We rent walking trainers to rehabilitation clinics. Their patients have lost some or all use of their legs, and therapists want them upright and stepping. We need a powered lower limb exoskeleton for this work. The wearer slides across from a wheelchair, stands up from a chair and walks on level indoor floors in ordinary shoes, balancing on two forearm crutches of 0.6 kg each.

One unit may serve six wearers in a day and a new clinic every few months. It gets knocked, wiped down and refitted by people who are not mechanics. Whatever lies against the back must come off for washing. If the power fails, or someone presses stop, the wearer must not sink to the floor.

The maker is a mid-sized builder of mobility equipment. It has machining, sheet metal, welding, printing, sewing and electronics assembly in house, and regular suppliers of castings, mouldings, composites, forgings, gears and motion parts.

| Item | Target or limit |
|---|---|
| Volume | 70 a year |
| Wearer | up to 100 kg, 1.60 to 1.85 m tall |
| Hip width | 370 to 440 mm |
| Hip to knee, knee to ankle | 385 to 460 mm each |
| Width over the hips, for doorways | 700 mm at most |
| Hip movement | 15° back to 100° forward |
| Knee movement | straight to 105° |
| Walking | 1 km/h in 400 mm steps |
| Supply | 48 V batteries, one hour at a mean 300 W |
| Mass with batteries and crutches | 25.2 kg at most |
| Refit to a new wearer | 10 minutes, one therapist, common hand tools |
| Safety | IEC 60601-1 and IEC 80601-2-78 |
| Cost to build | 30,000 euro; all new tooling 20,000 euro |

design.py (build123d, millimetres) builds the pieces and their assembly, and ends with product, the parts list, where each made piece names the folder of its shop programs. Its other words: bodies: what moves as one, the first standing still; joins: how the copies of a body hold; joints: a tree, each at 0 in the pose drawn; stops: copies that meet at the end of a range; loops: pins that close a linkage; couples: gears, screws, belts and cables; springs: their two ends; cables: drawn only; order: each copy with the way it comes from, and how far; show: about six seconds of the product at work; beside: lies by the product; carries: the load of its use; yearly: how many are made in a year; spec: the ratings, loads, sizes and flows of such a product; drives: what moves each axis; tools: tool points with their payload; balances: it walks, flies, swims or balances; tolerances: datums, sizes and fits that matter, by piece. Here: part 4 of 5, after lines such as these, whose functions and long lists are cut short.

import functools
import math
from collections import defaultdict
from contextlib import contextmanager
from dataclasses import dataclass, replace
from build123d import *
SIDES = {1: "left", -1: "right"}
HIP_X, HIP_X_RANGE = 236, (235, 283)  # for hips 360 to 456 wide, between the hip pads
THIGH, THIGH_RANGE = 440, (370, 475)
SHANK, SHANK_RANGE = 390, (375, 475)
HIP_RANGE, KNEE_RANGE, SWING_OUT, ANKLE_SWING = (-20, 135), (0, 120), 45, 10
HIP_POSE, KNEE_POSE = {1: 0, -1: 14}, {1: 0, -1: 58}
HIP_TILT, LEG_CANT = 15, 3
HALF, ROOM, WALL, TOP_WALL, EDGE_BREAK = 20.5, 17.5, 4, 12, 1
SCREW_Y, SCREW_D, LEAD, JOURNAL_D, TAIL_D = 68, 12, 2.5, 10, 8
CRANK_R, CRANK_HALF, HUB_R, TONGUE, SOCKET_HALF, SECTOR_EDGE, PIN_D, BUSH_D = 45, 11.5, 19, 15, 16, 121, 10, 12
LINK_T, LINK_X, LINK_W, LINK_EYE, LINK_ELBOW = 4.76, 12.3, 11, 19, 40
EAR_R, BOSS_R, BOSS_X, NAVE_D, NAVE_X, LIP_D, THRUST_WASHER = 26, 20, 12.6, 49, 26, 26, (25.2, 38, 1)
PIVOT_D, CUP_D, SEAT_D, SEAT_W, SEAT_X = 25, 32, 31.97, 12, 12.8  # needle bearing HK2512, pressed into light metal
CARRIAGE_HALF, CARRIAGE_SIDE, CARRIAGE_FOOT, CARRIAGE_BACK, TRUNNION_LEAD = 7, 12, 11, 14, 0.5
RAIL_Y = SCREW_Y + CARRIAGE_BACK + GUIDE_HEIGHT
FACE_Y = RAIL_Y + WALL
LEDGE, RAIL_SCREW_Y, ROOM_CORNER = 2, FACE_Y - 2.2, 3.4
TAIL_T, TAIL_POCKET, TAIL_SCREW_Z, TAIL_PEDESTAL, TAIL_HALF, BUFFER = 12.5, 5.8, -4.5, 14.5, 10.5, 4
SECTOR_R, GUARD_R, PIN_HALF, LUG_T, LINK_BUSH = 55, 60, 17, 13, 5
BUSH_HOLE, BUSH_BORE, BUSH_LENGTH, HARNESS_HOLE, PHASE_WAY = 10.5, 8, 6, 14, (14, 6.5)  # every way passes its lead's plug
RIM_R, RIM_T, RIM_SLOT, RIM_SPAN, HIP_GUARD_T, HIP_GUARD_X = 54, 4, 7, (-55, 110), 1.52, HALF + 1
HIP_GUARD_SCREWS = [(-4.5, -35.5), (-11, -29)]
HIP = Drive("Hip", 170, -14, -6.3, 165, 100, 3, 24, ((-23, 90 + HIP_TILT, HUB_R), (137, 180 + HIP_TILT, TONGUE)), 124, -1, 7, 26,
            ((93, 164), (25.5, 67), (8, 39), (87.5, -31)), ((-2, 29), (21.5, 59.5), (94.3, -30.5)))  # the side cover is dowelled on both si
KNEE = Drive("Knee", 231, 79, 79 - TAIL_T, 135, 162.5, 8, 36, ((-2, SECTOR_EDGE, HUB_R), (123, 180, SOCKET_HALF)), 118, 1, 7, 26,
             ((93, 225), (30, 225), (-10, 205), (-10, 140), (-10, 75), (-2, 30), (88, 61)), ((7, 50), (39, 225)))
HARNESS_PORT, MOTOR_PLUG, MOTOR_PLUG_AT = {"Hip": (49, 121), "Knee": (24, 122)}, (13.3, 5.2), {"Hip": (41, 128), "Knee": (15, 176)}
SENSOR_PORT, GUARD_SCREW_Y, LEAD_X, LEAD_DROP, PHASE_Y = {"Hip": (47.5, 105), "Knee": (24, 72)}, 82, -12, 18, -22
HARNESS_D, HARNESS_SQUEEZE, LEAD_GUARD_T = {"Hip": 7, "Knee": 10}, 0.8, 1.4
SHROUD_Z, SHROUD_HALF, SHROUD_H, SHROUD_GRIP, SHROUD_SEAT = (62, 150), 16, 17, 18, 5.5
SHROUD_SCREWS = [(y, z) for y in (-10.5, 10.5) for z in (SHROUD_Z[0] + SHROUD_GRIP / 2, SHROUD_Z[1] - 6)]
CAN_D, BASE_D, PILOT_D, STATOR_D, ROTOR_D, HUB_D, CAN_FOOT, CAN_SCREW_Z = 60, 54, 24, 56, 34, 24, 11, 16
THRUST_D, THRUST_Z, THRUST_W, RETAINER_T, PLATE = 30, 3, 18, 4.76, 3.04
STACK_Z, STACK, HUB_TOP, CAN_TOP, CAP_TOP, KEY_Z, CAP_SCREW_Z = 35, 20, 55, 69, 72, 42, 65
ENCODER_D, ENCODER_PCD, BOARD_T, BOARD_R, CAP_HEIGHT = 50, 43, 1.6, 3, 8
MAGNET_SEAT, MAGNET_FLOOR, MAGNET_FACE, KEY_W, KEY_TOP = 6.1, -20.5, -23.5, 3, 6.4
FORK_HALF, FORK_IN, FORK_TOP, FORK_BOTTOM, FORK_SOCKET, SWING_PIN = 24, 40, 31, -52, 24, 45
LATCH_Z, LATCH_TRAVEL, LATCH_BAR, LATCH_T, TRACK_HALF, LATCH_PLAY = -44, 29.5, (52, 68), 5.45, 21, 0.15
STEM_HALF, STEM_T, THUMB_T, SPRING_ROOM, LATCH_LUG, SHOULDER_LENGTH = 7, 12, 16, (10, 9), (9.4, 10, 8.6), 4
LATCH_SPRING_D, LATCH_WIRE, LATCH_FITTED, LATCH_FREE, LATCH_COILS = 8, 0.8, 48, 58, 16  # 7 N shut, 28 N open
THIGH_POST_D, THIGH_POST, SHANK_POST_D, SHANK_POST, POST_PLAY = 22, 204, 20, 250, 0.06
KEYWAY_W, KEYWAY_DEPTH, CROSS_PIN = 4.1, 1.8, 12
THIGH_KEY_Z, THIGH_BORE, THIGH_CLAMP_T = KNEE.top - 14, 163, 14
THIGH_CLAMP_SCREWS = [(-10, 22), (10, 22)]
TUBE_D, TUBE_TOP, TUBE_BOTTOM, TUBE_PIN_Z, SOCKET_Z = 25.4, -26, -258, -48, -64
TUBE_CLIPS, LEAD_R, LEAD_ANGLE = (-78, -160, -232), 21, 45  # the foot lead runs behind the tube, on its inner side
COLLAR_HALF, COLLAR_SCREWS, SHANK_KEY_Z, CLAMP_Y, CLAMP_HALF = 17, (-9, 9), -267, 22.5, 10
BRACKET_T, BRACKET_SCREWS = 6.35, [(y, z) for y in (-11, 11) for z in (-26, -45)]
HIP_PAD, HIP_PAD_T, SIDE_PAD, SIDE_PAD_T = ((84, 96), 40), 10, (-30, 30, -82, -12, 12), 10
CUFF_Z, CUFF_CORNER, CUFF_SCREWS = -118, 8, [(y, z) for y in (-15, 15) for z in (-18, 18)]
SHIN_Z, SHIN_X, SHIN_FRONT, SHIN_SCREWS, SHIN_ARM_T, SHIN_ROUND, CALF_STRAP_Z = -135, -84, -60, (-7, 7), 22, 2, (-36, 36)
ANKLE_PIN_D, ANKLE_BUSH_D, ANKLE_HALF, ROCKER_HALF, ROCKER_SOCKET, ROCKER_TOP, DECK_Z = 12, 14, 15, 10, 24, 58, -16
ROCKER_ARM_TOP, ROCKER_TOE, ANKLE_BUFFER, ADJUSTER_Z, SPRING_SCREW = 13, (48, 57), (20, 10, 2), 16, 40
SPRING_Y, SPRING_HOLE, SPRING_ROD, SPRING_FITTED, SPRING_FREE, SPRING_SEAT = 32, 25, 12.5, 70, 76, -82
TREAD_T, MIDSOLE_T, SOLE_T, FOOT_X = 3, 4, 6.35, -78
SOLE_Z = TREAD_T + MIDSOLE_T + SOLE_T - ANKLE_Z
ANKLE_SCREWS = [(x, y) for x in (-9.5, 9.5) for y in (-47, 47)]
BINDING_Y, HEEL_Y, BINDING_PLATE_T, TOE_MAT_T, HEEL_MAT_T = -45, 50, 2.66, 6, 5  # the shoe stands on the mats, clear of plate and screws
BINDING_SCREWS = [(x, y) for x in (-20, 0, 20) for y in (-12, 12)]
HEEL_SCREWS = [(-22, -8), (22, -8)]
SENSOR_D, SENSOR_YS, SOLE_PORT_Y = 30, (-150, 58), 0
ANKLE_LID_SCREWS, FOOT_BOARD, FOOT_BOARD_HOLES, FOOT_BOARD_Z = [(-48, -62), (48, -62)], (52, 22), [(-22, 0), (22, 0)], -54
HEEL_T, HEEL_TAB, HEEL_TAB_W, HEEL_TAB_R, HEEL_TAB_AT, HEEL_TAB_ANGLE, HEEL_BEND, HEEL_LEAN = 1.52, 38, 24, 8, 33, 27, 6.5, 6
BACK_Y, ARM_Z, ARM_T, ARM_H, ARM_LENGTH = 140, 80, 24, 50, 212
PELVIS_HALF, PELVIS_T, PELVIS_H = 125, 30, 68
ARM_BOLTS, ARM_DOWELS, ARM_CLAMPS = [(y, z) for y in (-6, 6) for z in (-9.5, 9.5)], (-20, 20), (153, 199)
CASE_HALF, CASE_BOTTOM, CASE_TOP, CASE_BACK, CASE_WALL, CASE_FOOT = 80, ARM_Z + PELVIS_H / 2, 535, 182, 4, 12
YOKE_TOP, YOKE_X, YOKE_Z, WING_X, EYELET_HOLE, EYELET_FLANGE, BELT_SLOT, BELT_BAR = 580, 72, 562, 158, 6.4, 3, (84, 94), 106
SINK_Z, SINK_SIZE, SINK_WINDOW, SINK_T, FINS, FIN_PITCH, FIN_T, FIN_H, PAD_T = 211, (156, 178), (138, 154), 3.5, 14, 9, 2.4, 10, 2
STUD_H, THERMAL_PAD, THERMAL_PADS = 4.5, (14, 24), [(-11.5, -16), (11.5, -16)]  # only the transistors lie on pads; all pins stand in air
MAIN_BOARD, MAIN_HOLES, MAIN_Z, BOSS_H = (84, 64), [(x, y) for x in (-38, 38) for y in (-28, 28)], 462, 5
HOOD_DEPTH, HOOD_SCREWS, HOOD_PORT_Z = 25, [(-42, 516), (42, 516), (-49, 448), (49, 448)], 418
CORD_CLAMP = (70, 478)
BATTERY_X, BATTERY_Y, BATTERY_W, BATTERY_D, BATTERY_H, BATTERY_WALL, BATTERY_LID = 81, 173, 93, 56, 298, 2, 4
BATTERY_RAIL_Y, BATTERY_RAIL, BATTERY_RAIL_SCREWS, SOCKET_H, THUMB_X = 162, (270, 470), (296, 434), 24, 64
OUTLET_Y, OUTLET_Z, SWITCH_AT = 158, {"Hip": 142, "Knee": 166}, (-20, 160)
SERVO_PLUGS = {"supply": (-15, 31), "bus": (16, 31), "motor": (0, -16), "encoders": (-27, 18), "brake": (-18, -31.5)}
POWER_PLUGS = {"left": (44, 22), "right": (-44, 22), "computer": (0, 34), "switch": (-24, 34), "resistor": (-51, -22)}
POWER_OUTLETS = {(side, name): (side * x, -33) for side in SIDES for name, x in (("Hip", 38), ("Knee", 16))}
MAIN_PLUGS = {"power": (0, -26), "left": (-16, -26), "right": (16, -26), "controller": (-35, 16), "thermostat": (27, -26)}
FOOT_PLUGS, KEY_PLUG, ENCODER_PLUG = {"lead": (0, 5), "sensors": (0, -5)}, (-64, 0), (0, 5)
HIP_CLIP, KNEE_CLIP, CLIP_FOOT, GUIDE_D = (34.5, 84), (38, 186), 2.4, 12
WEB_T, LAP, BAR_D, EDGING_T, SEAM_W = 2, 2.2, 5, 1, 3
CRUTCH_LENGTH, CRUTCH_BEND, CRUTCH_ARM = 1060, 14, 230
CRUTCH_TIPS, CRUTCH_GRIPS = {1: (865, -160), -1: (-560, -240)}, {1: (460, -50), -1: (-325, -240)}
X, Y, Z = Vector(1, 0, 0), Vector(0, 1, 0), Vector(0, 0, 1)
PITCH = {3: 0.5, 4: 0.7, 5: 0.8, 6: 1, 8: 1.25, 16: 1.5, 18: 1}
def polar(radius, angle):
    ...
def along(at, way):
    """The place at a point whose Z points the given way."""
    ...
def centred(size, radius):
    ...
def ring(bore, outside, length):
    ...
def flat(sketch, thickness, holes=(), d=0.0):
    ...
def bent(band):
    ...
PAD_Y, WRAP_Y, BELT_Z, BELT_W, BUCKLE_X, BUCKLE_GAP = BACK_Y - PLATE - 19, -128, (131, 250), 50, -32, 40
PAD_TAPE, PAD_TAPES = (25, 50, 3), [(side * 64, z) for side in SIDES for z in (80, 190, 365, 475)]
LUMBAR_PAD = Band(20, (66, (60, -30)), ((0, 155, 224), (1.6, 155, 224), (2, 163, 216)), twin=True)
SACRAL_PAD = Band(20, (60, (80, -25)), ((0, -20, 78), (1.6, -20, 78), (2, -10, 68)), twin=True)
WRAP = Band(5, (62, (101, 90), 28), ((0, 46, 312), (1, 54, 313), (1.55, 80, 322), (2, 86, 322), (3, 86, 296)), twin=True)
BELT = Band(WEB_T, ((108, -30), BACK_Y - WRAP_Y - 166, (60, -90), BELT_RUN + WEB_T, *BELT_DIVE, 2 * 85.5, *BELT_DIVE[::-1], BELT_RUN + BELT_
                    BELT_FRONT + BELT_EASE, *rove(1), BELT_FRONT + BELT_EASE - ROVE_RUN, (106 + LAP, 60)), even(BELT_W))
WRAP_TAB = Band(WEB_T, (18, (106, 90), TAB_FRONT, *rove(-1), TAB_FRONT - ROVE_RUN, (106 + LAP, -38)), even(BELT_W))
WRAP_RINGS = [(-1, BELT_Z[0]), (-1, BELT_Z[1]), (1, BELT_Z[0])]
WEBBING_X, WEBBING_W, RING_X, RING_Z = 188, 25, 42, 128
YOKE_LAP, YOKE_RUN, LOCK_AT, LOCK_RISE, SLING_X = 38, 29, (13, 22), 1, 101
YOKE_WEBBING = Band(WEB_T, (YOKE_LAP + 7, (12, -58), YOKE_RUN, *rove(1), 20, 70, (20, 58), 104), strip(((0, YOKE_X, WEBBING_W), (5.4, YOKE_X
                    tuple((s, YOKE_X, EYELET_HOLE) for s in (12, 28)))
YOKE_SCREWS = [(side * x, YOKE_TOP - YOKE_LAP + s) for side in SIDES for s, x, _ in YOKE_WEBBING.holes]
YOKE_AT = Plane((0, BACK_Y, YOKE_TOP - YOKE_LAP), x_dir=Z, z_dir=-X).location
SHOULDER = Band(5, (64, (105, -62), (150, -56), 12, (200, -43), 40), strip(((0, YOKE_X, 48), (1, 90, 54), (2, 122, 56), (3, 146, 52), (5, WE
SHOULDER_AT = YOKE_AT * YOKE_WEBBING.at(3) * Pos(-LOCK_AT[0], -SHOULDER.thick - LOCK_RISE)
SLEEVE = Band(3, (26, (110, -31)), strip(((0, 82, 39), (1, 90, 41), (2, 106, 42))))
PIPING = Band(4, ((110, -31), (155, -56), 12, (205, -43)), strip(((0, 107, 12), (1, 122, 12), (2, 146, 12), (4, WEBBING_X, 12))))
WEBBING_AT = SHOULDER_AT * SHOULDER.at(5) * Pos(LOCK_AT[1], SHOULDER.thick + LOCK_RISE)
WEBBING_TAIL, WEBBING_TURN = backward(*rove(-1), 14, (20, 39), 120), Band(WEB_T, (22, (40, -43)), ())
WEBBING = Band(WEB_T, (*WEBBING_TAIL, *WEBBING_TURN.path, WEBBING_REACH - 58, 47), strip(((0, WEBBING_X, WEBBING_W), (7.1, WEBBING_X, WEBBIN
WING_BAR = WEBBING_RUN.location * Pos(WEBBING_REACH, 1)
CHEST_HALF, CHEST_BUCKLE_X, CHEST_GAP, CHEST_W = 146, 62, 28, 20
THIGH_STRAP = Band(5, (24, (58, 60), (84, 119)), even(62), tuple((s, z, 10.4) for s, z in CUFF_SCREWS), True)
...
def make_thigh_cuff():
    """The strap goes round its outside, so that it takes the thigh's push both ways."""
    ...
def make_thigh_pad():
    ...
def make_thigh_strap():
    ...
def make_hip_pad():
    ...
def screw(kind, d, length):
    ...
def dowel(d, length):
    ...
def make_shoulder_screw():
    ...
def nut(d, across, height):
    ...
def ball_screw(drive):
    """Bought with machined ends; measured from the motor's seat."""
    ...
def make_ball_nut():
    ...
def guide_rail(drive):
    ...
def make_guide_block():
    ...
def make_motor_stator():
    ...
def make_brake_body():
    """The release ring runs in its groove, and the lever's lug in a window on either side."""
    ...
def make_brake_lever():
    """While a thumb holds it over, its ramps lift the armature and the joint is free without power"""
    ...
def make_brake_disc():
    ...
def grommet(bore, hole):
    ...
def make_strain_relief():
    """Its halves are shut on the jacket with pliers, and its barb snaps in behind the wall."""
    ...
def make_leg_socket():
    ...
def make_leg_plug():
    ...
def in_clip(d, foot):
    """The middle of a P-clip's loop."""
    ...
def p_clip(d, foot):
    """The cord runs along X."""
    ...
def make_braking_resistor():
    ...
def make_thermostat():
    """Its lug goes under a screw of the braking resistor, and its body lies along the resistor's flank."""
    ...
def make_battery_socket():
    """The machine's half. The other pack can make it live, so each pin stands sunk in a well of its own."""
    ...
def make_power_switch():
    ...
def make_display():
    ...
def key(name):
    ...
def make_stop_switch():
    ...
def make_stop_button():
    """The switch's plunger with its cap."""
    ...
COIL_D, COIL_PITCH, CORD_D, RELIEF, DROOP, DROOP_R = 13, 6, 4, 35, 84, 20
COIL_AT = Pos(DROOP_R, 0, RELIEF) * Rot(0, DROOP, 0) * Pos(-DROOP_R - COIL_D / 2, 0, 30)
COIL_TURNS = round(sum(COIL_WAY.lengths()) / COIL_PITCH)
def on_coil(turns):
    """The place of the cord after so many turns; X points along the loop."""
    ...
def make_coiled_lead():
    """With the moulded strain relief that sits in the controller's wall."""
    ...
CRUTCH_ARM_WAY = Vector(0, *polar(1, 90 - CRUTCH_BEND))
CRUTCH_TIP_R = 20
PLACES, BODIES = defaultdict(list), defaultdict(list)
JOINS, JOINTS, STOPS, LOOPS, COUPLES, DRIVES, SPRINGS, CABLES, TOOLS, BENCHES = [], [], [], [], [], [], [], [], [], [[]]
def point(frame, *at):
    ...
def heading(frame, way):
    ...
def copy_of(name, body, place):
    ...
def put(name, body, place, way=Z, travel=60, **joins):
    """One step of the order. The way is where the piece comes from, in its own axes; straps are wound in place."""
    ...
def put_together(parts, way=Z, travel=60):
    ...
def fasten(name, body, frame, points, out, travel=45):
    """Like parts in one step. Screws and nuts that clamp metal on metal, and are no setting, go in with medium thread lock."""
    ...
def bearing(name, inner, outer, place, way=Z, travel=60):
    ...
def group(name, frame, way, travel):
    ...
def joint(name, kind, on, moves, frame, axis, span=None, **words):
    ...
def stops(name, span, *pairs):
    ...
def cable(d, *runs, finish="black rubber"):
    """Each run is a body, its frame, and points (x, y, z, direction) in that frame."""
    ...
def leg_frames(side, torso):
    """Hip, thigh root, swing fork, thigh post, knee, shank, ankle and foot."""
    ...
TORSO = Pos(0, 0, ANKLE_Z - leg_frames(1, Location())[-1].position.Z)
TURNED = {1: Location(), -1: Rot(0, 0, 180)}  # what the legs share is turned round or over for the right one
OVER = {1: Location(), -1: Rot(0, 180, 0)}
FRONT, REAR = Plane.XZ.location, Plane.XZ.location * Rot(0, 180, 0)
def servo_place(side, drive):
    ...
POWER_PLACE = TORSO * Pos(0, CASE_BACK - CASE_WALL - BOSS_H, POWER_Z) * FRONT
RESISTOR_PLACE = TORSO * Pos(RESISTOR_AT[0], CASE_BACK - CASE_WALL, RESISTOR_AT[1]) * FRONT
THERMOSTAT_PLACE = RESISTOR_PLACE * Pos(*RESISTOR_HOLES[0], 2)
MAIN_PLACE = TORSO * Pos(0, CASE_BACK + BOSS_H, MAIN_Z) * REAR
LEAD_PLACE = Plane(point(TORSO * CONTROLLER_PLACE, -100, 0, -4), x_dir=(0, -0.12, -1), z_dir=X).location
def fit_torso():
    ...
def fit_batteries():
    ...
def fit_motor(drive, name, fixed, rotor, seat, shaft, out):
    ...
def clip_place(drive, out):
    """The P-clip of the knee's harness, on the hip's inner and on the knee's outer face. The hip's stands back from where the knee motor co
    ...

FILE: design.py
def fit_drive(drive, hand, frame, out, fixed, moving, angle, limits, speed):
    """Motor, ball screw, carriage, links and crank in their housing. out: the side of the frame's X that faces away from the wearer."""
    name = f"{hand} {drive.name.lower()}"
    rotor, slider, links = f"{name} rotor", f"{name} carriage", f"{name} links"
    pin, wrist = drive.pin(angle), drive.wrist(angle)
    seat, carriage, tail = (frame * Pos(0, SCREW_Y, z) for z in (drive.top, wrist, drive.tail))
    lean = math.degrees(math.atan2(wrist - pin[1], SCREW_Y - pin[0]))
    axle = frame * along((0, 0, 0), out * X)

    def fit_link(side):
        place = frame * Pos(side * (LINK_X + LINK_T / 2), *pin) * Plane.YZ.location * Rot(0, 0, lean) * Pos(0, 0, -LINK_T / 2)
        with group(f"{name} {'outer' if side == out else 'inner'} link", frame, out * X, 50):
            bar = put(f"{drive.name} link", links, place)
            for x in (0, drive.link):
                put("Link bush", links, place * Pos(x, 0, (LINK_T - LINK_BUSH) / 2), press=bar)

    def fit_bearing(side, cheek):
        put("Joint bearing", fixed, frame * along((side * SEAT_X, 0, 0), side * X), -Z, press=cheek)

    # The housing lies with its open side up, and takes one rigid piece or group after the other.
    housing = put(f"{drive.name} housing {hand}", fixed, frame)
    fit_bearing(-out, housing)
    put("Motor plug", fixed, frame * Pos(0, *MOTOR_PLUG_AT[drive.name]) * Pos(0, MOTOR_PLUG[1] / 2), out * X, glue=housing)
    if drive is HIP:
        put("Lead guard", fixed, frame, out * X, glue=housing)
    fit_link(-out)
    with group(f"{name} crank", frame, out * X, 70):
        turned = frame * Rot(HIP_TILT * (drive is HIP) - angle, 0, 0)
        crank = put(f"{drive.name} crank", moving, turned)
        pivot = put("Pivot pin", moving, axle, press=crank)
        put("Crank pin", moving, frame * along((-PIN_HALF, *pin), X), press=crank)
        holder = put("Magnet holder", moving, axle, -Z, glue=pivot)
        put("Encoder magnet", moving, axle * Pos(0, 0, MAGNET_FACE), -Z, glue=holder)
        for side in SIDES:
            put("Thrust washer", moving, frame * along((side * CRANK_HALF, 0, 0), side * X), glue=crank)
    with group(f"{name} screw unit", frame, out * X, 70):
        put_together([(f"{drive.name} guide rail", fixed, frame * Pos(0, RAIL_Y, drive.tail + 1)), (f"{drive.name} guide block", slider, frame * Pos(0, RAIL_Y, wrist))])
        put("Carriage", slider, carriage, -Y)
        fasten("Button screw M3x6", slider, carriage, [(x, CARRIAGE_FOOT, z) for x, z in GUIDE_HOLES], -Y)
        shaft, ball_nut = put_together([(f"{drive.name} ball screw", rotor, seat), (f"{drive.name} ball nut", slider, carriage * Pos(0, 0, CARRIAGE_HALF))], Z, 200)
        put("Extension buffer", fixed, seat * Pos(0, 0, -TOP_WALL - BUFFER), Z, 130, glue=housing)
        with group(f"{name} tail", frame, -Z, 50):
            tail_block = put("Hip tail block" if drive is HIP else "Tail block", fixed, tail)
            put("Flexion buffer", fixed, tail * Pos(0, 0, TAIL_PEDESTAL), glue=tail_block)
        JOINS.append([bearing("Tail bearing", rotor, fixed, frame * Pos(0, SCREW_Y, drive.floor + 0.4), -Z)[0], shaft, "glue"])
    fasten("Button screw M4x8", fixed, frame, [(0, RAIL_SCREW_Y, z) for z in drive.wall_screws], Y)
    fit_link(out)
    JOINS.extend([copy, housing, "press"] for copy in fasten("Dowel 4x10", fixed, frame, [(out * (HALF - 10), y, z) for y, z in drive.dowels], out * X))
    with group(f"{name} side cover", frame, out * X, 60):
        cover = put(f"{drive.name} side cover {hand}", fixed, frame)
        fit_bearing(out, cover)
    fasten("Countersunk screw M3x8", fixed, frame, [(out * HALF, y, z) for y, z in drive.screws], out * X)
    motor = fit_motor(drive, name, fixed, rotor, seat, shaft, out)
    put("Cable bush", fixed, seat * along((out * LEAD_X, drive.rib * (FACE_Y - SCREW_Y - BUSH_LENGTH), -LEAD_DROP), drive.rib * Y), Z, 20, glue=housing)
    low, high = cover_screws(drive)
    for side, half in ((-1, "B"), (1, "A")):
        put(f"{drive.name} motor cover {half}", fixed, seat, side * X)
        fasten("Button screw M3x10", fixed, seat, [(side * (HALF + 3), *low)], side * X)
    fasten("Tapping screw", fixed, seat, [(3, *high)], X)
    for side in SIDES if drive is HIP else ():
        fasten("Guard spacer", moving, turned, [(side * CRANK_HALF, y, z) for y, z in HIP_GUARD_SCREWS], side * X)
        put("Hip guard", moving, turned * Pos(side * (HIP_GUARD_X + HIP_GUARD_T / 2) - HIP_GUARD_T / 2, 0, 0) * Plane.YZ.location, side * Z)
        fasten("Button screw M3x16", moving, turned, [(side * (HIP_GUARD_X + HIP_GUARD_T), y, z) for y, z in HIP_GUARD_SCREWS], side * X)
    inner = frame * Plane((-out * NAVE_X, 0, 0), x_dir=-out * Y, z_dir=-out * X).location
    put("Encoder board", fixed, inner)
    cap = put("Pivot cap", fixed, inner * Pos(0, 0, BOARD_T))
    fasten("Button screw M3x8", fixed, inner, [(x, y, BOARD_T + 2) for x, y in ENCODER_HOLES], Z)
    put("Sensor grommet", fixed, frame * along((-out * ROOM, *SENSOR_PORT[drive.name]), -out * X))
    clip = frame * clip_place(drive, out)
    if drive is HIP:
        put("Strain relief", fixed, frame * along((-out * ROOM, *HARNESS_PORT["Hip"]), -out * X), snap=housing)
        put("Cable clip", fixed, clip)
        put("Button screw M3x8", fixed, clip * Pos(0, 0, CLIP_FOOT))
    else:
        put("Harness grommet", fixed, frame * along((out * ROOM, *HARNESS_PORT["Knee"]), out * X))
        shroud = frame * Pos(out * HALF, HARNESS_PORT["Knee"][0]) * Rot(0, 0, -90 * out)
        put("Harness shroud", fixed, shroud, Y)
        fasten("Button screw M3x8", fixed, shroud, [(x, SHROUD_SEAT, z) for x, z in SHROUD_SCREWS], Y)
        put("Cable guide", fixed, clip)  # the harness slides in it when the thigh's length is set
        put("Button screw M3x5", fixed, clip * Pos(0, 0, CLIP_FOOT))
        put("Knee strip", fixed, frame * Pos(0, FACE_Y) * REAR, glue=housing)

    joint(name, "hinge", fixed, moving, frame, -X, [limit - angle for limit in limits])
    joint(slider, "slide", fixed, slider, carriage, Z, [drive.wrist(limit) - wrist for limit in limits[::-1]])
    joint(links, "hinge", moving, links, frame * Pos(0, *pin), X)
    joint(rotor, "hinge", fixed, rotor, seat, Z)
    LOOPS.append({"between": [links, slider], "at": point(carriage), "axis": heading(frame, X)})
    COUPLES.append({"follows": rotor, "drive": slider, "ratio": -360 / LEAD, "between": [shaft, ball_nut], "unit": True})
    DRIVES.append({"joint": name, "by": list(motor), "rated": 50, "peak": 140, "speed": speed, "brake": bool(drive.brake)})
    return crank, cap


def fit_foot(side, hand, foot):
    body, above = f"{hand} foot", f"{hand} shank post"
    stems = {1: above, -1: f"{hand} ankle adjuster"}
    turned, middle = foot * TURNED[side], foot * Pos(side * FOOT_X, 0, SOLE_Z)

    def layer(top, thickness):
        return middle * Pos(0, 0, top - thickness / 2) * OVER[side] * Pos(0, 0, -thickness / 2)

    plate = put("Footplate", body, layer(0, SOLE_T))
    ankle_block = put("Ankle block", body, turned)
    fasten("Button screw M5x16 with thread lock", body, turned, [(x, y, SOLE_Z - SOLE_T) for x, y in ANKLE_SCREWS], -Z)
    put("Long cable bush", body, turned * Pos(0, SOLE_PORT_Y, SOLE_Z - SOLE_T), -Z, glue=ankle_block)
    buffers = [put("Ankle buffer", body, foot * Pos(0, way * (ROCKER_TOE[1] - 5.8), DECK_Z), glue=ankle_block) for way in (-1, 1)]
    with group(f"{hand} foot board", turned, -X, 30):
        put("Ankle lid", body, turned)
        board = turned * Pos(9 - ANKLE_HALF, 0, FOOT_BOARD_Z) * Plane.YZ.location * Rot(0, 0, 90)
        put("Foot board", body, board)
        fasten("Tapping screw", body, board, [(x, y, BOARD_T) for x, y in FOOT_BOARD_HOLES], Z)
    fasten("Button screw M3x8", body, turned, [(-ANKLE_HALF - 2, y, z) for y, z in ANKLE_LID_SCREWS], -X)
    heel = put("Heel cup", body, middle * Pos(0, HEEL_Y, 0))
    fasten("Button screw M3x5", body, middle, [(x, HEEL_Y + y, HEEL_T) for x, y in HEEL_SCREWS], Z)
    put("Heel mat", body, middle * Pos(0, HEEL_Y, HEEL_T), glue=heel)
    instep = middle * Pos(0, BINDING_Y, 0) * FRONT
    binding = put("Shoe binding", body, instep, Y)
    fasten("Binding spacer", body, middle, [(x, BINDING_Y + y, 0) for x, y in BINDING_SCREWS], Z, 15)
    put("Binding plate", body, middle * Pos(0, BINDING_Y, BINDING.thick), -Y, 90)
    fasten("Countersunk screw M3x10", body, middle, [(x, BINDING_Y + y, BINDING.thick + BINDING_PLATE_T) for x, y in BINDING_SCREWS], Z, 15)
    for way in SIDES:
        put("Binding edging", body, instep * OVER[way] * BINDING.at(2) * Pos(0, -EDGING_T), "wound", sew=binding)
    root = BINDING.at(3) * Pos(1.3 * EDGING_T - INSTEP_WAY[0], -WEB_T)
    with group(f"{hand} instep tab", middle, Z, 100):
        catch = put("Instep buckle", body, middle * Pos(0, BINDING_Y, (root * INSTEP_TAB.at(4)).position.Y) * TURNED[-side])
        put("Instep tab", body, instep * OVER[side] * root, "threaded", sew=[catch, binding])
    put("Instep strap", body, instep * OVER[-side] * root, "threaded", sew=binding, tie=catch)
    put("Toe mat", body, middle, -Y, glue=plate)
    for y in SENSOR_YS:
        put("Foot load sensor", body, middle * Pos(0, y, -SOLE_T - MIDSOLE_T), -Z, glue=plate)
    midsole = put("Midsole", body, layer(-SOLE_T, MIDSOLE_T), -side * Z, glue=plate)
    put("Tread", body, layer(-SOLE_T - MIDSOLE_T, TREAD_T), -side * Z, glue=midsole)
    for way in SIDES:
        spring = put("Ankle spring", body, foot * Pos(0, way * SPRING_Y, SPRING_SEAT), Z, 80)
        SPRINGS.append({"copy": spring, "from": [body, point(foot, 0, way * SPRING_Y, SPRING_SEAT)], "to": [stems[way], point(foot, 0, way * SPRING_Y, SPRING_SEAT + SPRING_FITTED)]})
    with group(f"{hand} rocker", foot, Z, 50):
        rocker = put("Ankle rocker", above, turned)
        put("Ankle bush", above, turned * along((-ROCKER_HALF, 0, 0), X), press=rocker)
        for way in SIDES:
            cap = foot * Pos(0, way * SPRING_Y, SPRING_SEAT + SPRING_FITTED)
            stem = put("Spring screw", stems[way], cap * Pos(0, 0, SPRING_SCREW))
            put("Spring cap", stems[way], cap, -Z, glue=stem)
        put("Ankle adjuster", stems[-1], foot * Pos(0, -SPRING_Y, ADJUSTER_Z), glue=stem)
    put("Ankle pin", body, turned * along((-ANKLE_HALF, 0, 0), X), -Z, 40, press=ankle_block)
    TOOLS.append({"on": plate, "at": point(middle), "payload_kg": 7})
    return rocker, buffers


def fit_leg(side, hand, pelvis):
    hip, root, fork, thigh, knee, shank, ankle, foot = leg_frames(side, TORSO)
    hip_unit, thigh_root, latch, upper, lower, shin, ankle_post = (f"{hand} {n}" for n in ("hip drive", "thigh root", "latch", "thigh post", "thigh", "shank", "shank post"))
    arm = hip * Pos(-side * HALF, BACK_Y + ARM_T / 2, ARM_Z) * OVER[side]
    hip_frame, knee_frame, hinge = hip * Rot(-HIP_TILT, 0, 0), knee * Rot(0, 0, 180), fork * TURNED[side]
    raised = {f"{hand} hip": 60 - HIP_POSE[side]}  # lengths and ankle are set while it sits on a chair, with the foot unloaded

    # Hip drive on its sliding arm
    span = [x - HIP_X for x in HIP_X_RANGE]
    joint(f"{hand} hip width", "slide", "torso", hip_unit, arm, X, span)
    width = JOINTS[-1]
    with group(f"{hand} hip unit", arm, X, 140):
        tongue, cap = fit_drive(HIP, hand, hip_frame, side, hip_unit, thigh_root, HIP_POSE[side], HIP_RANGE, 150)
        with group(f"{hand} hip arm", arm, -X, 30):
            bar = put("Hip arm", hip_unit, arm)
            JOINS.extend([copy, bar, "press"] for copy in fasten("Dowel 5x20", hip_unit, arm, [(-10, 0, z) for z in ARM_DOWELS], X))
        fasten("Cap screw M6x25", hip_unit, arm, [(LUG_T, y, z) for y, z in ARM_BOLTS], X)
        cushion = hip * Plane((-side * (NAVE_X + CAP_HEIGHT), 6, 0), x_dir=Y, z_dir=-side * X).location
        under = put("Hip pad", hip_unit, cushion, glue=cap)
        welt = put("Hip pad welt", hip_unit, cushion * Pos(0, 0, HIP_PAD_T), glue=under)
        put("Hip pad", hip_unit, cushion * Pos(0, 0, HIP_PAD_T + EDGING_T), glue=welt)
    washer, _ = fasten("Washer M8", hip_unit, arm, [(-x, PELVIS_T - ARM_T / 2, 0) for x in ARM_CLAMPS], Y)
    outer, inner = fasten("Cap screw M8x20", hip_unit, arm, [(-x, PELVIS_T - ARM_T / 2 + 1.6, 0) for x in ARM_CLAMPS], Y)
    width["holds_by"] = [washer, pelvis]
    stops(width["name"], span, (inner, pelvis), (outer, pelvis))

    # Swing-out hinge, its latch and the thigh post
    pivot = hinge * Pos(CRANK_HALF, 0, LATCH_Z) * Plane.YZ.location
    with group(f"{hand} swing fork", fork, -Z, 60):
        clevis = put("Swing fork", upper, hinge)
        thigh_post = put("Thigh post", upper, thigh * Pos(0, 0, -FORK_SOCKET) * Rot(0, 180, 0), glue=clevis)
        put("Dowel 5x32", upper, thigh * along((0, -16, -FORK_SOCKET - CROSS_PIN), Y), press=[clevis, thigh_post])
        coil = pivot * along((0, LATCH_LUG[1] / 2, SPRING_ROOM[1] / 2), Y)
        SPRINGS.append({"copy": put("Latch spring", upper, coil), "from": [upper, point(coil)], "to": [latch, point(coil, 0, 0, LATCH_FITTED)]})
        lever = put("Swing latch", latch, pivot, Y, 90)
        keeper = put("Shoulder screw", upper, pivot * Pos(0, 0, LATCH_LUG[2]))
        hanger = put("Thigh bracket", upper, hinge * Pos(-FORK_IN - BRACKET_T, 0, 0) * Plane.YZ.location, -Z)
        fasten("Button screw M6x16", upper, hinge, [(-FORK_IN - BRACKET_T, y, z) for y, z in BRACKET_SCREWS], -X)
        girth = fork * Plane((-side * (FORK_IN + BRACKET_T), 0, CUFF_Z), x_dir=-Y, z_dir=-side * Z).location
        cuff, cuff_face = girth * Pos(-THIGH_STRAP.path[0], THIGH_STRAP.thick), THIGH_STRAP.thick + THIGH_CUFF.thick
        strap = put("Thigh strap", upper, girth, "wound")
        fasten("Cuff spacer", upper, girth, [(s, 0, z) for s, z in CUFF_SCREWS], Y, 20)
        stiffener = put("Thigh cuff", upper, cuff, side * Z, 70)
        fasten("Countersunk screw M5x16", upper, girth, [(s, cuff_face, z) for s, z in CUFF_SCREWS], Y, 30)
        put("Thigh pad", upper, cuff * Pos(THIGH_CUFF.path[0] - THIGH_PAD.path[0], THIGH_CUFF.thick), side * Z, 80, glue=stiffener)
        put("Thigh hook tape", upper, girth * THIGH_TAB_AT, "wound", sew=strap)
        for way, edge in [(way, edge) for way in SIDES for edge in SIDES]:
            put("Thigh hem", upper, girth * OVER[way] * THIGH_STRAP.at(1) * Pos(0, -EDGING_T, edge * (THIGH_STRAP.edges[0][2] - HEM_W / 2)), "wound", sew=strap)
        put("Side pad", upper, hinge * Pos(-FORK_IN - BRACKET_T - SIDE_PAD_T, 0, 0) * Plane.YZ.location, -Z, 30, glue=hanger)
    BENCHES[-1].insert(-2, {"put": [copy_of("Swing bush", thigh_root, fork * along((0, -TONGUE, 0), Y))], "from": heading(fork, -Y), "travel": 40})
    JOINS.append([BODIES[thigh_root][-1], tongue, "press"])
    put("Swing pin", upper, fork * along((0, -SWING_PIN / 2, 0), Y), -Z, press=clevis)
    joint(f"{hand} swing-out", "hinge", thigh_root, upper, hinge, -Y, (0, SWING_OUT), after={latch: LATCH_TRAVEL}, holds_by=[lever, tongue])
    stops(f"{hand} swing-out", (0, SWING_OUT), (clevis, tongue))
    joint(latch, "slide", upper, latch, pivot, -Y, (0, LATCH_TRAVEL))
    stops(latch, (0, LATCH_TRAVEL), (lever, keeper))

    # Knee drive, shank tube and shin cuff
    span = [length - THIGH for length in THIGH_RANGE]
    joint(f"{hand} thigh length", "slide", upper, lower, knee * Pos(0, 0, KNEE.top), -Z, span, after=raised)
    length, collar_at = JOINTS[-1], knee_frame * Pos(0, 0, KNEE.top + THIGH_CLAMP_T / 2) * OVER[-side]
    with group(f"{hand} knee unit", knee, -Z, 200):
        sector, _ = fit_drive(KNEE, hand, knee_frame, -side, lower, shin, KNEE_POSE[side], KNEE_RANGE, 185)
        tube = put("Shank tube", shin, shank, -Z, glue=sector)
        put("Dowel 5x32", shin, shank * along((-16, 0, TUBE_PIN_Z), X), -Z, press=[sector, tube])
        for z in TUBE_CLIPS[:1]:
            put("Tube clip", shin, shank * Pos(0, 0, z) * Rot(0, 0, side * LEAD_ANGLE), -Z, 200, clamp=tube)
        put("Knee guard", lower, knee_frame, Y - Z * 0.6, 90)
        fasten("Button screw M3x8", lower, knee_frame, [p - GUARD_WAY * 3 for p in GUARD_SCREWS], -GUARD_WAY)
        clamp = put("Thigh clamp", lower, collar_at * Pos(0, 0, -THIGH_CLAMP_T / 2), -side * Z)
        fasten("Button screw M4x25", lower, knee_frame, [(x, y, KNEE.top + THIGH_CLAMP_T) for x, y in THIGH_CLAMP_SCREWS], Z)
        bracket = shank * Pos(0, 0, SHIN_Z) * OVER[side]
        front = bracket * Pos(SHIN_X, SHIN_FRONT, 0)
        put("Shin bracket", shin, bracket, -side * Z, 150, clamp=tube)
        fasten("Cap screw M6x20", shin, bracket, [(CLAMP_HALF, CLAMP_Y, 0)], X)
        for z in TUBE_CLIPS[1:]:
            put("Tube clip", shin, shank * Pos(0, 0, z) * Rot(0, 0, side * LEAD_ANGLE), -Z, 120, clamp=tube)
        shell = put("Shin shell", shin, front, Y)
        fasten("Button screw M5x16 with thread lock", shin, front, [(x, SHIN_SHELL.thick, 0) for x in SHIN_SCREWS], Y)
        put("Shin pad", shin, front * Pos(0, SHIN_SHELL.thick, 0), Y, glue=shell)
        for z in CALF_STRAP_Z:
            calf = front * Pos(0, -CALF_STRAP.thick, z)
            strap = put("Calf strap", shin, calf, "wound", glue=shell)
            put("Calf hook tape", shin, calf * CALF_TAB_AT, "wound", sew=strap)
            for edge in SIDES:
                put("Calf hem", shin, calf * Pos(0, -EDGING_T, edge * (CALF_STRAP.edges[0][2] - CALF_HEM_W / 2)), "wound", sew=strap)
        shank_clamp = put("Shank clamp", shin, shank * Pos(0, 0, TUBE_BOTTOM), -Z, glue=tube)
    (key_screw,) = fasten("Key screw", lower, knee, [(0, THIGH_POST_D / 2 - KEYWAY_DEPTH + 0.3, THIGH_KEY_Z)], Y)
    fasten("Cap screw M6x20", lower, collar_at, [(CLAMP_HALF, -CLAMP_Y, 0)], X)
    length["holds_by"] = [clamp, thigh_post]
    stops(length["name"], span, (key_screw, thigh_post))

    # Foot, ankle and shank post
    span = [length - SHANK for length in SHANK_RANGE]
    with group(f"{hand} foot unit", shank, -Z, 200):
        rocker, buffers = fit_foot(side, hand, foot)
        shank_post = put("Shank post", ankle_post, ankle * Pos(0, 0, ROCKER_SOCKET) * Rot(0, 0, 180), glue=rocker)
        put("Dowel 5x28", ankle_post, ankle * along((0, -14, ROCKER_SOCKET + CROSS_PIN), Y), press=[rocker, shank_post])
    (key_screw,) = fasten("Key screw", shin, shank, [(0, KEYWAY_DEPTH - 0.3 - SHANK_POST_D / 2, SHANK_KEY_Z)], -Y)
    fasten("Cap screw M6x20", shin, shank, [(CLAMP_HALF, CLAMP_Y, TUBE_BOTTOM + z) for z in COLLAR_SCREWS], X)
    joint(f"{hand} shank length", "slide", shin, ankle_post, shank * Pos(0, 0, TUBE_BOTTOM), -Z, span, holds_by=[shank_clamp, shank_post], after=raised)
    stops(f"{hand} shank length", span, (key_screw, shank_post))
    # With both springs preloaded the ankle gives 3.5 N m a degree; with their screws backed out one spring works at a time, and gives 1.8.
    joint(f"{hand} ankle", "hinge", ankle_post, f"{hand} foot", foot, X, (-ANKLE_SWING, ANKLE_SWING), after=raised)
    stops(f"{hand} ankle", (-ANKLE_SWING, ANKLE_SWING), *[(rocker, buffer) for buffer in buffers])
    joint(f"{hand} ankle adjuster", "screw", ankle_post, f"{hand} ankle adjuster", foot * Pos(0, -SPRING_Y, ADJUSTER_Z), Z, (-720, 1440), pitch=PITCH[8])


def fit_harness(plate):
    body = "torso"
    lining, front = TORSO * Pos(0, PAD_Y, 0), TORSO * Pos(0, WRAP_Y, 0)
    belt_places = {z: TORSO * Pos(0, BACK_Y - PLATE - WEB_T, z) * BELT.at(6.5).inverse() for z in BELT_Z}
    belts, tabs = {}, []
    for z in BELT_Z:
        with group(f"wrap tab at {z}", TORSO, -Y, 60):
            catch = put("Wrap buckle", body, front * Pos(BUCKLE_X, -WEB_T, z) * FRONT)
            tabs.append(put("Wrap tab", body, front * Pos(BUCKLE_X - BUCKLE_GAP / 2, -WEB_T, z) * WRAP_TAB.at(3).inverse(), "threaded", sew=catch))
        belts[z] = put("Wrap belt", body, belt_places[z], "threaded", sew=tabs[-1], tie=catch)
    for side, z in WRAP_RINGS:
        put("D-ring", body, belt_places[z] * BELT.on(11.7 if side > 0 else 1.3, 1) * Rot(0, 0, 90 * side), Z, 10, sew=belts[z])
    # Pads are cut from foam that is sold with a laminated cloth face. Those of the back come off as one, for washing.
    tapes = [put("Pad tape", body, TORSO * Pos(x, BACK_Y - PLATE, z) * FRONT, glue=plate) for x, z in PAD_TAPES]
    back = put("Back pad", body, lining, Z, 540, glue=tapes)
    put("Back edging", body, lining * Pos(0, -EDGING_T), -Y, glue=back)
    flap = put("Seat flap", body, lining, -Z, glue=back)
    put("Seat hem", body, lining * Pos(0, -EDGING_T), -Y, sew=flap)
    for name, shape in (("Lumbar", LUMBAR_PAD), ("Sacral", SACRAL_PAD)):
        cushion = put(f"{name} pad", body, lining * Pos(0, -shape.thick), -Y, glue=back)
        put(f"{name} edging", body, lining * Pos(0, -shape.thick - EDGING_T), -Y, glue=cushion)
    band = put("Lumbar webbing", body, lining * Pos(0, 0, RING_Z) * FRONT, glue=back)
    for side in SIDES:
        put("D-ring", body, lining * Pos(side * RING_X, -2, RING_Z) * FRONT, sew=band)
    wrap = put("Abdominal wrap", body, front, "wound", sew=tabs)
    for edge in ("lower", "upper"):
        put(f"Wrap {edge} hem", body, front * Pos(0, -EDGING_T), "wound", sew=wrap)
    put("Wrap quilting", body, front * Pos(0, WRAP.thick), "wound", sew=wrap)

    def on_strap(step, height=0):
        return TORSO * SHOULDER_AT * SHOULDER.at(step) * Pos(0, SHOULDER.thick + height)

    sleeve_at, pipings = on_strap(1) * Pos(-SLEEVE.path[0], 0), {}
    for side, hand in SIDES.items():
        with group(f"{hand} shoulder strap", TORSO, Z, 60):
            strap = put(f"Shoulder strap {hand}", body, TORSO * SHOULDER_AT)
            for edge in ("inner", "outer"):
                put(f"Shoulder {edge} hem {hand}", body, on_strap(0), "wound", sew=strap)
            sleeve = put(f"Shoulder sleeve {hand}", body, sleeve_at, "wound", sew=strap)
            put("Sling socket", body, sleeve_at * Pos(0, 0, -side * SLING_X) * SLEEVE.on(1.7, 1), Z, 10, sew=sleeve)
            pipings[side] = put(f"Sternum rail {hand}", body, on_strap(1.5), "wound", sew=strap)
            upper = put("Ladder lock", body, TORSO * YOKE_AT * Pos(0, 0, -side * YOKE_X) * YOKE_WEBBING.on(3, 1) * Rot(0, 0, 180), Z, 10, sew=strap)
            lower = put("Ladder lock", body, TORSO * WEBBING_AT * Pos(0, 0, -side * WEBBING_X) * WEBBING_TURN.on(0, 1), Z, 10, sew=strap)
        put(f"Yoke webbing {hand}", body, TORSO * YOKE_AT, "threaded", tie=upper)
        fasten("Yoke eyelet", body, TORSO, [(x, BACK_Y, z) for x, z in YOKE_SCREWS if x * side > 0], Y, 10)
        fasten("Button screw M3x8", body, TORSO, [(x, BACK_Y + WEB_T + EYELET_FLANGE, z) for x, z in YOKE_SCREWS if x * side > 0], Y, 12)
        webbing = put(f"Shoulder webbing {hand}", body, TORSO * WEBBING_AT * WEBBING.at(len(WEBBING_TAIL)).inverse(), "threaded", tie=lower)
        put("Webbing loop", body, TORSO * Pos(side * WING_X, 0, 0) * WING_BAR * Pos(5, 0) * Rot(0, 0, 90), "wound", sew=webbing)
    chest = on_strap(2.7, PIPING.thick) * Plane((0, 0, 0), x_dir=-Z, z_dir=Y).location
    roots = {side: chest * TURNED[-side] * Pos(-CHEST_HALF, 0) * Rot(90, 0, 0) for side in SIDES}
    with group("chest buckle", chest, Z, 30):
        catch = put("Chest buckle", body, chest * Pos(CHEST_BUCKLE_X, 0, WEB_T) * Rot(0, 0, 180))
        short = put("Chest strap left", body, roots[1], "threaded", sew=[catch, pipings[1]])
    long = put("Chest strap right", body, roots[-1], "threaded", sew=pipings[-1], tie=catch)
    for side, half in zip(SIDES, (short, long)):
        put("Strap slider", body, chest * Pos(side * (CHEST_HALF - 7), 0, WEB_T), sew=half)  # it clips round the piping and slides along it


def fit_crutch(side, hand):
    tip = Vector(*CRUTCH_TIPS[side], CRUTCH_TIP_R)
    run = Vector(*CRUTCH_GRIPS[side], CRUTCH_TIP_R) - tip
    up = run + Z * math.sqrt(CRUTCH_LENGTH**2 - run.length**2)
    frame = Plane(tip + up, x_dir=Y.cross(up), z_dir=up).location
    parts = {"shaft": Location(), "grip": along((0, 0, 0), X.cross(CRUTCH_ARM_WAY)), "cuff": Rot(-CRUTCH_BEND, 0, 0) * Pos(0, 0, CRUTCH_ARM), "tip": Pos(0, 0, -CRUTCH_LENGTH)}
    return put_together([(f"Crutch {name}", "torso", frame * place) for name, place in parts.items()], side * X)

def wire_torso():
    def plug(place, at, way, height=BOARD_T + 3):
        return "torso", place, (*at, height, way * Z)

    for side, hand in SIDES.items():
        socket_z, pack = BATTERY_RAIL[1] + SOCKET_H / 2, TORSO * Pos(side * BATTERY_X, BATTERY_RAIL_Y, CASE_TOP + PLUG_Z)
        for x, y in ((34, -1.8), (60, 1.8)):
            cable(3, ("torso", pack, (side * x, y, 7, Z), (side * (x - 10), y, 16, -side * X), (side * 12, y, 10, -side * X), (side * 7.3, y, 10, -side * X)))
        cable(5, ("torso", TORSO, (side * (CASE_HALF - 8), BATTERY_RAIL_Y, socket_z, -side * X), (side * 46, 154, 440, -Z), (side * 44, 150, 406, -Z)), plug(POWER_PLACE, POWER_PLUGS[hand], -1))
        for drive in (HIP, KNEE):
            x, z = POWER_OUTLETS[side, drive.name]
            for d, name, rise, depth in ((4, "supply", 0, 20), (2, "bus", 9, 25)):
                u, v = SERVO_PLUGS[name]
                cable(d, (*plug(POWER_PLACE, (x, z + rise), 1), (x, z - 16, depth, -Y)), ("torso", servo_place(side, drive), (u, v + 20, depth + 7, -Y), (u, v, BOARD_T + 3, -Z)))
        cable(2.5, plug(MAIN_PLACE, MAIN_PLUGS[hand], 1), ("torso", TORSO, (side * 15, 199, 428, -Z), (side * 15, 182, HOOD_PORT_Z, -Y), (side * 26, 146, 380, -Z), (side * 58, 146, 200, -Z), (side * (CASE_HALF - 6), OUTLET_Y, OUTLET_Z["Knee"], side * X)))
    cable(2.5, plug(MAIN_PLACE, MAIN_PLUGS["power"], 1), ("torso", TORSO, (0, 199, 428, -Z), (0, 182, HOOD_PORT_Z, -Y), (0, 158, 408, -Z)), plug(POWER_PLACE, POWER_PLUGS["computer"], -1))
    cable(3, ("torso", TORSO, (*SWITCH_AT, CASE_TOP - 22, -Z), (SWITCH_AT[0], 156, 412, -Z)), plug(POWER_PLACE, POWER_PLUGS["switch"], -1))
    for side in SIDES:
        cable(2, plug(POWER_PLACE, POWER_PLUGS["resistor"], 1), ("torso", RESISTOR_PLACE, (side * 33 - 8, 0, 22, X), (side * 33, 0, 9, -Z)))
    cable(2, ("torso", THERMOSTAT_PLACE, (-22, 0, 2.5, -X)), ("torso", TORSO, (6, 160, 319, -Y), (0, 147, 334, Z), (-8, 147, 400, Z), (-21, 182, HOOD_PORT_Z, Y), (-25, 199, 428, Z)),
          plug(MAIN_PLACE, MAIN_PLUGS["thermostat"], -1))  # two cores
    cable(CORD_D, ("torso", TORSO * CONTROLLER_PLACE, (*KEY_PLUG, -4, -X), (-96, 0, -4, -X)))
    cable(CORD_D, ("torso", LEAD_PLACE * COIL_AT * on_coil(COIL_TURNS), (0, 0, 0, X)), ("torso", TORSO, (106, 226, 440, Z), (86, 212, 486.5, (-0.6, -1, 0)), (78, 194, 486.5, (-0.2, -1, 0)), (CORD_CLAMP[0], CASE_BACK + 3, 486.5, -X), (56, 188, 486.5, (-1, 0.4, 0))),
          ("torso", MAIN_PLACE, (*MAIN_PLUGS["controller"], BOARD_T + 3, X)))


def wire_motor(drive, body, frame, out, *split):
    """From where the harness splits inside the housing to the windings, the encoder and the brake."""
    seat, rib, top = frame * Pos(0, SCREW_Y, drive.top), drive.rib, CAP_TOP + drive.brake + PLATE + BOARD_T
    plug = frame * Pos(0, *MOTOR_PLUG_AT[drive.name]) * Pos(0, MOTOR_PLUG[1] / 2)
    cable(5, (body, frame, *split), (body, plug, (0, 0, 0, Z)))
    cable(5, (body, plug, (0, 0, 22, Z)), (body, seat, (0, PHASE_Y, -TOP_WALL - 3, Z), (0, PHASE_Y, STACK_Z - 5, Z)))
    across = [(-out * 14, y, -LEAD_DROP, Y) for y in (-22, 8)] * (drive is KNEE)
    way = [*across, (out * LEAD_X, rib * 28, -LEAD_DROP, rib * Y), (out * (LEAD_X + 3), rib * 34.5, 7 - LEAD_DROP, Z), (0, rib * 33, 16, Z)]
    cable(2, (body, frame, *split), (body, seat, *way, (0, rib * 32, top - 7, Z), (0, rib * 23, top + 4 - rib, -rib * Y), (*ENCODER_PLUG, top + 2.5, -rib * Y)))  # the hip's passes over a screw's head
    if drive.brake:
        cable(2, (body, frame, *split), (body, seat, *way[:-1], (2.2, rib * 33, 16, Z), (2.2, rib * 32, CAP_TOP, Z), (2.2, rib * 28.6, CAP_TOP + 18, (0, -0.4 * rib, 1))))


def wire_leg(side, hand):
    hip, root, fork, thigh, knee, shank, ankle, foot = leg_frames(side, TORSO)
    hip_unit, upper, lower, shin, sole = (f"{hand} {n}" for n in ("hip drive", "thigh post", "thigh", "shank", "foot"))
    hip_frame, knee_frame = hip * Rot(-HIP_TILT, 0, 0), knee * Rot(0, 0, 180)

    def run(body, frame, *points):
        """Points of the left leg, mirrored for the right one."""
        return body, frame, *[(side * x, y, z, (side * Vector(way).X, Vector(way).Y, Vector(way).Z)) for x, y, z, way in points]

    def outlet(name, x):
        return run("torso", TORSO, (CASE_HALF + x, OUTLET_Y, OUTLET_Z[name], X))

    for drive in (HIP, KNEE):
        for d, name in ((4, "motor"), (2.5, "encoders"), (2, "brake"))[: 3 if drive.brake else 2]:
            cable(d, ("torso", servo_place(side, drive), (*SERVO_PLUGS[name], BOARD_T + 3, Z)), outlet(drive.name, -6))
    cap_x, (port_y, port_z) = -NAVE_X - BOARD_T - 2.5, HARNESS_PORT["Hip"]
    split = (-14, port_y, port_z, X)
    slack = run("torso", TORSO, (150, 176, 134, X), (178, 150, 122, -Y), (178, 100, 104, (0.3, -1, -0.3)))  # for the hip width
    cable(HARNESS_D["Hip"], outlet("Hip", 38), slack, run(hip_unit, hip_frame, (-HALF - 6, port_y, port_z, X), split))
    wire_motor(HIP, hip_unit, hip_frame, side, run(hip_unit, hip_frame, split)[2])
    cable(2, run(hip_unit, hip_frame, (cap_x, 0, ENCODER_PLUG[1], Z), (cap_x, 0, 28, Z), (-37, 36, 80, (0, 0.6, 1)), (-32, 46, 102, (1, 0.3, 1)), (-HALF - 2, *SENSOR_PORT["Hip"], X), (-15, *SENSOR_PORT["Hip"], X),
                 (-7, 47, 113, Z), (*split[:3], -X)))

    def clipped(body, frame, drive, out, d):
        way = -side if drive is HIP else side
        return body, frame * clip_place(drive, out), *[(way * x, *in_clip(d, CLIP_FOOT), way * X) for x in (-5, 5)]

    port_y, port_z = HARNESS_PORT["Knee"]
    lying, jacket = HALF + HARNESS_D["Knee"] / 2, SHROUD_Z[0] + SHROUD_GRIP + 8
    cable(HARNESS_D["Knee"], outlet("Knee", 38),
          run(hip_unit, hip_frame, (-44, 120, 184, (1, -0.2, -1)), (-29, 68, 96, (0.1, -0.8, -1))), clipped(hip_unit, hip_frame, HIP, side, HARNESS_D["Knee"]), run(hip_unit, hip_frame, (-31, -34, 58, (0, -1, -0.8))),
          run(upper, fork, (-30, -54, 72, -Z), (-2, -38, 22, (1, 0, -1)), (24, -22, -40, -Z)), clipped(lower, knee_frame, KNEE, -side, GUIDE_D),
          run(lower, knee, (HALF + 10, -112, 62, -Z), (HALF + 12, -70, -8, Y), (lying, -port_y, SHROUD_Z[0] - 4, Z), (lying, -port_y, jacket, Z)))
    enter = [(lying, -port_y, jacket, Z), (HALF + 11, -port_y, port_z - 14, Z), (ROOM, -port_y, port_z, -X)]
    wire_motor(KNEE, lower, knee_frame, -side, *[(-side * x, -y, z, (-side * way.X, 0, way.Z)) for x, y, z, way in enter], (0, port_y, port_z + 20, Z), (0, port_y - 2, 160, Z))
    leave = [*enter, (0, -port_y, port_z - 20, -Z), (-HALF + 2, -SENSOR_PORT["Knee"][0], SENSOR_PORT["Knee"][1], -X)]
    cable(2, run(lower, knee, *leave, (-30, -20, 60, (0, 0.5, -1)), (cap_x, 0, 28, -Z), (cap_x, 0, ENCODER_PLUG[1], -Z)))
    board_x = 9 - ANKLE_HALF + BOARD_T + 3
    clips = [(*polar(LEAD_R, 90 + LEAD_ANGLE), z, -Z) for z in TUBE_CLIPS]
    spare = [(-10, 40, -222, Y), (-6, 62, -196, Z), (-2, 40, -172, -Y)]  # a loop for the shank's length
    cable(2.5, run(lower, knee, *leave, (-27, -12, 68, (0, 1, -0.4)), (-24, 36, 10, -Z)), run(shin, shank, (-18, 30, -45, (0, -0.4, -1)), *clips[:2], *spare, clips[2], (-19, 16, -280, -Z)),
          run(sole, foot, (-21, 10, -2, -Z), (-ANKLE_HALF - 2, 0, -24, X), (board_x + 3, side * -FOOT_PLUGS["lead"][1], -36, -Z), (board_x, side * -FOOT_PLUGS["lead"][1], FOOT_BOARD_Z, -Z)))
    floor = SOLE_Z - SOLE_T - MIDSOLE_T / 2
    for y in SENSOR_YS:
        way = math.copysign(1, y)
        cable(1.5, run(sole, foot, (board_x, side * -FOOT_PLUGS["sensors"][1], FOOT_BOARD_Z, (0.3, 0, -1)), (0, way, SOLE_Z + 5, -Z), (0, way, SOLE_Z - 1.5, -Z), (-7, way, floor, -X), (FOOT_X + 17, way, floor, -X),
                       (FOOT_X + 10, way * 8, floor, way * Y), (FOOT_X + 10, y - way * 11.5, floor, way * Y)))


PELVIS, BACK = fit_torso()
for SIDE, HAND in SIDES.items():
    fit_leg(SIDE, HAND, PELVIS)
    fasten("Leg plug", "torso", TORSO, [(SIDE * CASE_HALF, OUTLET_Y, z) for z in OUTLET_Z.values()], SIDE * X, 20)
fit_batteries()
fit_harness(BACK)
CRUTCHES = [copy for side, hand in SIDES.items() for copy in fit_crutch(side, hand)]
wire_torso()
for SIDE, HAND in SIDES.items():
    wire_leg(SIDE, HAND)


def copies(name, piece):
    return [place * piece for place in PLACES[name]]


if __name__ == "__main__":
    assembly = Compound(children=[
        *copies("Electronics case", make_electronics_case()),  # Electronics case
        *copies("Pelvis block", make_pelvis_block()),  # Pelvis block
        *copies("Cap screw M6x20", screw("Cap", 6, 20)),  # Cap screw M6x20
        *copies("Heat sink", make_heat_sink()),  # Heat sink
        *copies("Thermal pad", flat(centred(THERMAL_PAD, 1), PAD_T)),  # Thermal pad
        *copies("Button screw M6x16", screw("Button", 6, 16)),  # Button screw M6x16
        *copies("Braking resistor", make_braking_resistor()),  # Braking resistor
        *copies("Thermostat", make_thermostat()),  # Thermostat
        *copies("Servo board", make_servo_board()),  # Servo board
        *copies("Button screw M3x5", screw("Button", 3, 5)),  # Button screw M3x5
        *copies("Button screw M3x8", screw("Button", 3, 8)),  # Button screw M3x8
        *copies("Board spacer", ring(3.2, 6, BOSS_H)),  # Board spacer
        *copies("Power board", make_power_board()),  # Power board
        *copies("Button screw M3x10", screw("Button", 3, 10)),  # Button screw M3x10
        *copies("Main board", make_main_board()),  # Main board
        *copies("Power switch", make_power_switch()),  # Power switch
        *copies("Panel nut", nut(12, 15, 3)),  # Panel nut
        *copies("Leg socket", make_leg_socket()),  # Leg socket
        *copies("Leg plug", make_leg_plug()),  # Leg plug
        *copies("Cord clamp", p_clip(CORD_D, 2)),  # Cord clamp
        *copies("Case liner", make_case_liner()),  # Case liner
        *copies("Battery rail", make_battery_rail()),  # Battery rail
        *copies("Countersunk screw M4x16", screw("Countersunk", 4, 16)),  # Countersunk screw M4x16
        *copies("Battery socket", make_battery_socket()),  # Battery socket
        *copies("Back plate", make_back_plate()),  # Back plate
        *copies("Countersunk screw M4x12", screw("Countersunk", 4, 12)),  # Countersunk screw M4x12
        *copies("Electronics cover", make_electronics_cover()),  # Electronics cover
        *copies("Handle post", make_handle_post()),  # Handle post
        *copies("Handle frame", make_handle_frame()),  # Handle frame
        *copies("Cap screw M6x70", screw("Cap", 6, 70)),  # Cap screw M6x70
        *copies("Controller cradle", make_controller_cradle()),  # Controller cradle
        *copies("Button screw M4x10", screw("Button", 4, 10)),  # Button screw M4x10
        *copies("Controller back", make_controller_back()),  # Controller back
        *copies("Coiled lead", make_coiled_lead()),  # Coiled lead
        *copies("Key board", make_key_board()),  # Key board
        *copies("Display", make_display()),  # Display
        *copies("Enter key", key("Enter key")),  # Enter key
        *copies("Arrow key", key("Arrow key")),  # Arrow key
        *copies("Menu key", key("Menu key")),  # Menu key
        *copies("Step key", key("Step key")),  # Step key
        *copies("Stop switch", make_stop_switch()),  # Stop switch
        *copies("Stop button", make_stop_button()),  # Stop button
        *copies("Controller front", make_controller_front()),  # Controller front
        *copies("Tapping screw", screw("Tapping", 2.9, 9.5)),  # Tapping screw
        *copies("Hip housing left", make_hip_housing_left()),  # Hip housing left
        *copies("Hip guide rail", guide_rail(HIP)),  # Hip guide rail
        *copies("Hip guide block", make_guide_block()),  # Hip guide block
        *copies("Carriage", make_carriage()),  # Carriage
        *copies("Button screw M3x6", screw("Button", 3, 6)),  # Button screw M3x6
        *copies("Hip ball screw", ball_screw(HIP)),  # Hip ball screw
        *copies("Hip ball nut", make_ball_nut()),  # Hip ball nut
        *copies("Extension buffer", ring(15, 22, BUFFER)),  # Extension buffer
        *copies("Tail block", make_tail_block()),  # Tail block
        *copies("Hip tail block", make_hip_tail_block()),  # Hip tail block
        *copies("Flexion buffer", ring(14, 20, BUFFER)),  # Flexion buffer
        *copies("Tail bearing inner ring", ring(TAIL_D, 10.6, 5)),  # Tail bearing inner ring
        *copies("Tail bearing outer ring", ring(10.7, 16, 5)),  # Tail bearing outer ring
        *copies("Hip link", make_hip_link()),  # Hip link
        *copies("Link bush", ring(PIN_D + 0.04, BUSH_D, LINK_BUSH)),  # Link bush
        *copies("Hip crank", make_hip_crank()),  # Hip crank
        *copies("Pivot pin", make_pivot_pin()),  # Pivot pin
        *copies("Crank pin", dowel(PIN_D, 2 * PIN_HALF)),  # Crank pin
        *copies("Joint bearing", ring(PIVOT_D + 0.03, CUP_D, SEAT_W)),  # Joint bearing
        *copies("Thrust washer", ring(*THRUST_WASHER)),  # Thrust washer
        *copies("Magnet holder", make_magnet_holder()),  # Magnet holder
        *copies("Motor plug", flat(centred(MOTOR_PLUG, 2), 22)),  # Motor plug
        *copies("Button screw M4x8", screw("Button", 4, 8)),  # Button screw M4x8
        *copies("Encoder magnet", dowel(6, 3)),  # Encoder magnet
        *copies("Countersunk screw M3x8", screw("Countersunk", 3, 8)),  # Countersunk screw M3x8
        *copies("Dowel 4x10", dowel(4, 10)),  # Dowel 4x10
        *copies("Hip side cover left", make_hip_side_cover_left()),  # Hip side cover left
        *copies("Bearing housing", make_bearing_housing()),  # Bearing housing
        *copies("Motor can", make_motor_can()),  # Motor can
        *copies("Thrust bearing inner ring", ring(JOURNAL_D, 18, THRUST_W)),  # Thrust bearing inner ring
        *copies("Thrust bearing outer ring", ring(18.1, THRUST_D, THRUST_W)),  # Thrust bearing outer ring
        *copies("Bearing retainer", make_bearing_retainer()),  # Bearing retainer
        *copies("Lead sleeve", ring(5.2, 6.4, 45)),  # Lead sleeve
        *copies("Button screw M4x35", screw("Button", 4, 35)),  # Button screw M4x35
        *copies("Rotor key", Box(3, 3, 14)),  # Rotor key
        *copies("Rotor hub", make_rotor_hub()),  # Rotor hub
        *copies("Motor rotor", ring(HUB_D, ROTOR_D, STACK)),  # Motor rotor
        *copies("Lock nut", nut(10, 16, 5)),  # Lock nut
        *copies("Motor stator", make_motor_stator()),  # Motor stator
        *copies("Motor end cap", make_motor_end_cap()),  # Motor end cap
        *copies("Encoder spacer", make_encoder_spacer()),  # Encoder spacer
        *copies("Encoder board", make_encoder_board()),  # Encoder board
        *copies("Cable bush", ring(BUSH_BORE, BUSH_HOLE - 0.1, BUSH_LENGTH)),  # Cable bush
        *copies("Hip motor cover B", make_hip_motor_cover_b()),  # Hip motor cover B
        *copies("Hip motor cover A", make_hip_motor_cover_a()),  # Hip motor cover A
        *copies("Pivot cap", make_pivot_cap()),  # Pivot cap
        *copies("Harness grommet", grommet(10, HARNESS_HOLE)),  # Harness grommet
        *copies("Hip guard", make_hip_guard()),  # Hip guard
        *copies("Guard spacer", ring(3.2, 6, HIP_GUARD_X - CRANK_HALF)),  # Guard spacer
        *copies("Button screw M3x16", screw("Button", 3, 16)),  # Button screw M3x16
        *copies("Hip arm", make_hip_arm()),  # Hip arm
        *copies("Dowel 5x20", dowel(5, 20)),  # Dowel 5x20
        *copies("Cap screw M6x25", screw("Cap", 6, 25)),  # Cap screw M6x25
        *copies("Hip pad", make_hip_pad()),  # Hip pad
        *copies("Cable clip", p_clip(HARNESS_D["Knee"], CLIP_FOOT)),  # Cable clip
        *copies("Cable guide", p_clip(GUIDE_D, CLIP_FOOT)),  # Cable guide
        *copies("Strain relief", make_strain_relief()),  # Strain relief
        *copies("Lead guard", make_lead_guard()),  # Lead guard
        *copies("Harness shroud", make_harness_shroud()),  # Harness shroud
        *copies("Knee strip", make_knee_strip()),  # Knee strip
        *copies("Washer M8", ring(8.4, 16, 1.6)),  # Washer M8
        *copies("Cap screw M8x20", screw("Cap", 8, 20)),  # Cap screw M8x20
        *copies("Swing fork", make_swing_fork()),  # Swing fork
        *copies("Thigh post", make_thigh_post()),  # Thigh post
        *copies("Dowel 5x32", dowel(5, 32)),  # Dowel 5x32
        *copies("Swing latch", make_swing_latch()),  # Swing latch
        *copies("Latch spring", make_latch_spring()),  # Latch spring
        *copies("Shoulder screw", make_shoulder_screw()),  # Shoulder screw
        *copies("Thigh bracket", make_thigh_bracket()),  # Thigh bracket
        *copies("Button screw M5x16 with thread lock", screw("Button", 5, 16)),  # Button screw M5x16 with thread lock
        *copies("Thigh cuff", make_thigh_cuff()),  # Thigh cuff
        *copies("Countersunk screw M5x16", screw("Countersunk", 5, 16)),  # Countersunk screw M5x16
        *copies("Cuff spacer", ring(5.3, 10, THIGH_STRAP.thick)),  # Cuff spacer
        *copies("Thigh pad", make_thigh_pad()),  # Thigh pad
        *copies("Thigh strap", make_thigh_strap()),  # Thigh strap
        *copies("Thigh hook tape", bent(THIGH_TAB)),  # Thigh hook tape
        *copies("Swing bush", ring(PIN_D + 0.04, BUSH_D, 2 * TONGUE)),  # Swing bush
        *copies("Swing pin", dowel(PIN_D, SWING_PIN)),  # Swing pin
        *copies("Knee housing left", make_knee_housing_left()),  # Knee housing left
        *copies("Knee guide rail", guide_rail(KNEE)),  # Knee guide rail
        *copies("Knee guide block", make_guide_block()),  # Knee guide block
        *copies("Knee ball screw", ball_screw(KNEE)),  # Knee ball screw
        *copies("Knee ball nut", make_ball_nut()),  # Knee ball nut
        *copies("Knee link", make_knee_link()),  # Knee link
        *copies("Knee crank", make_knee_crank()),  # Knee crank
        *copies("Knee side cover left", make_knee_side_cover_left()),  # Knee side cover left
        *copies("Brake body", make_brake_body()),  # Brake body
        *copies("Brake disc", make_brake_disc()),  # Brake disc
        *copies("Brake lever", make_brake_lever()),  # Brake lever
        *copies("Cap screw M3x40", screw("Cap", 3, 40)),  # Cap screw M3x40
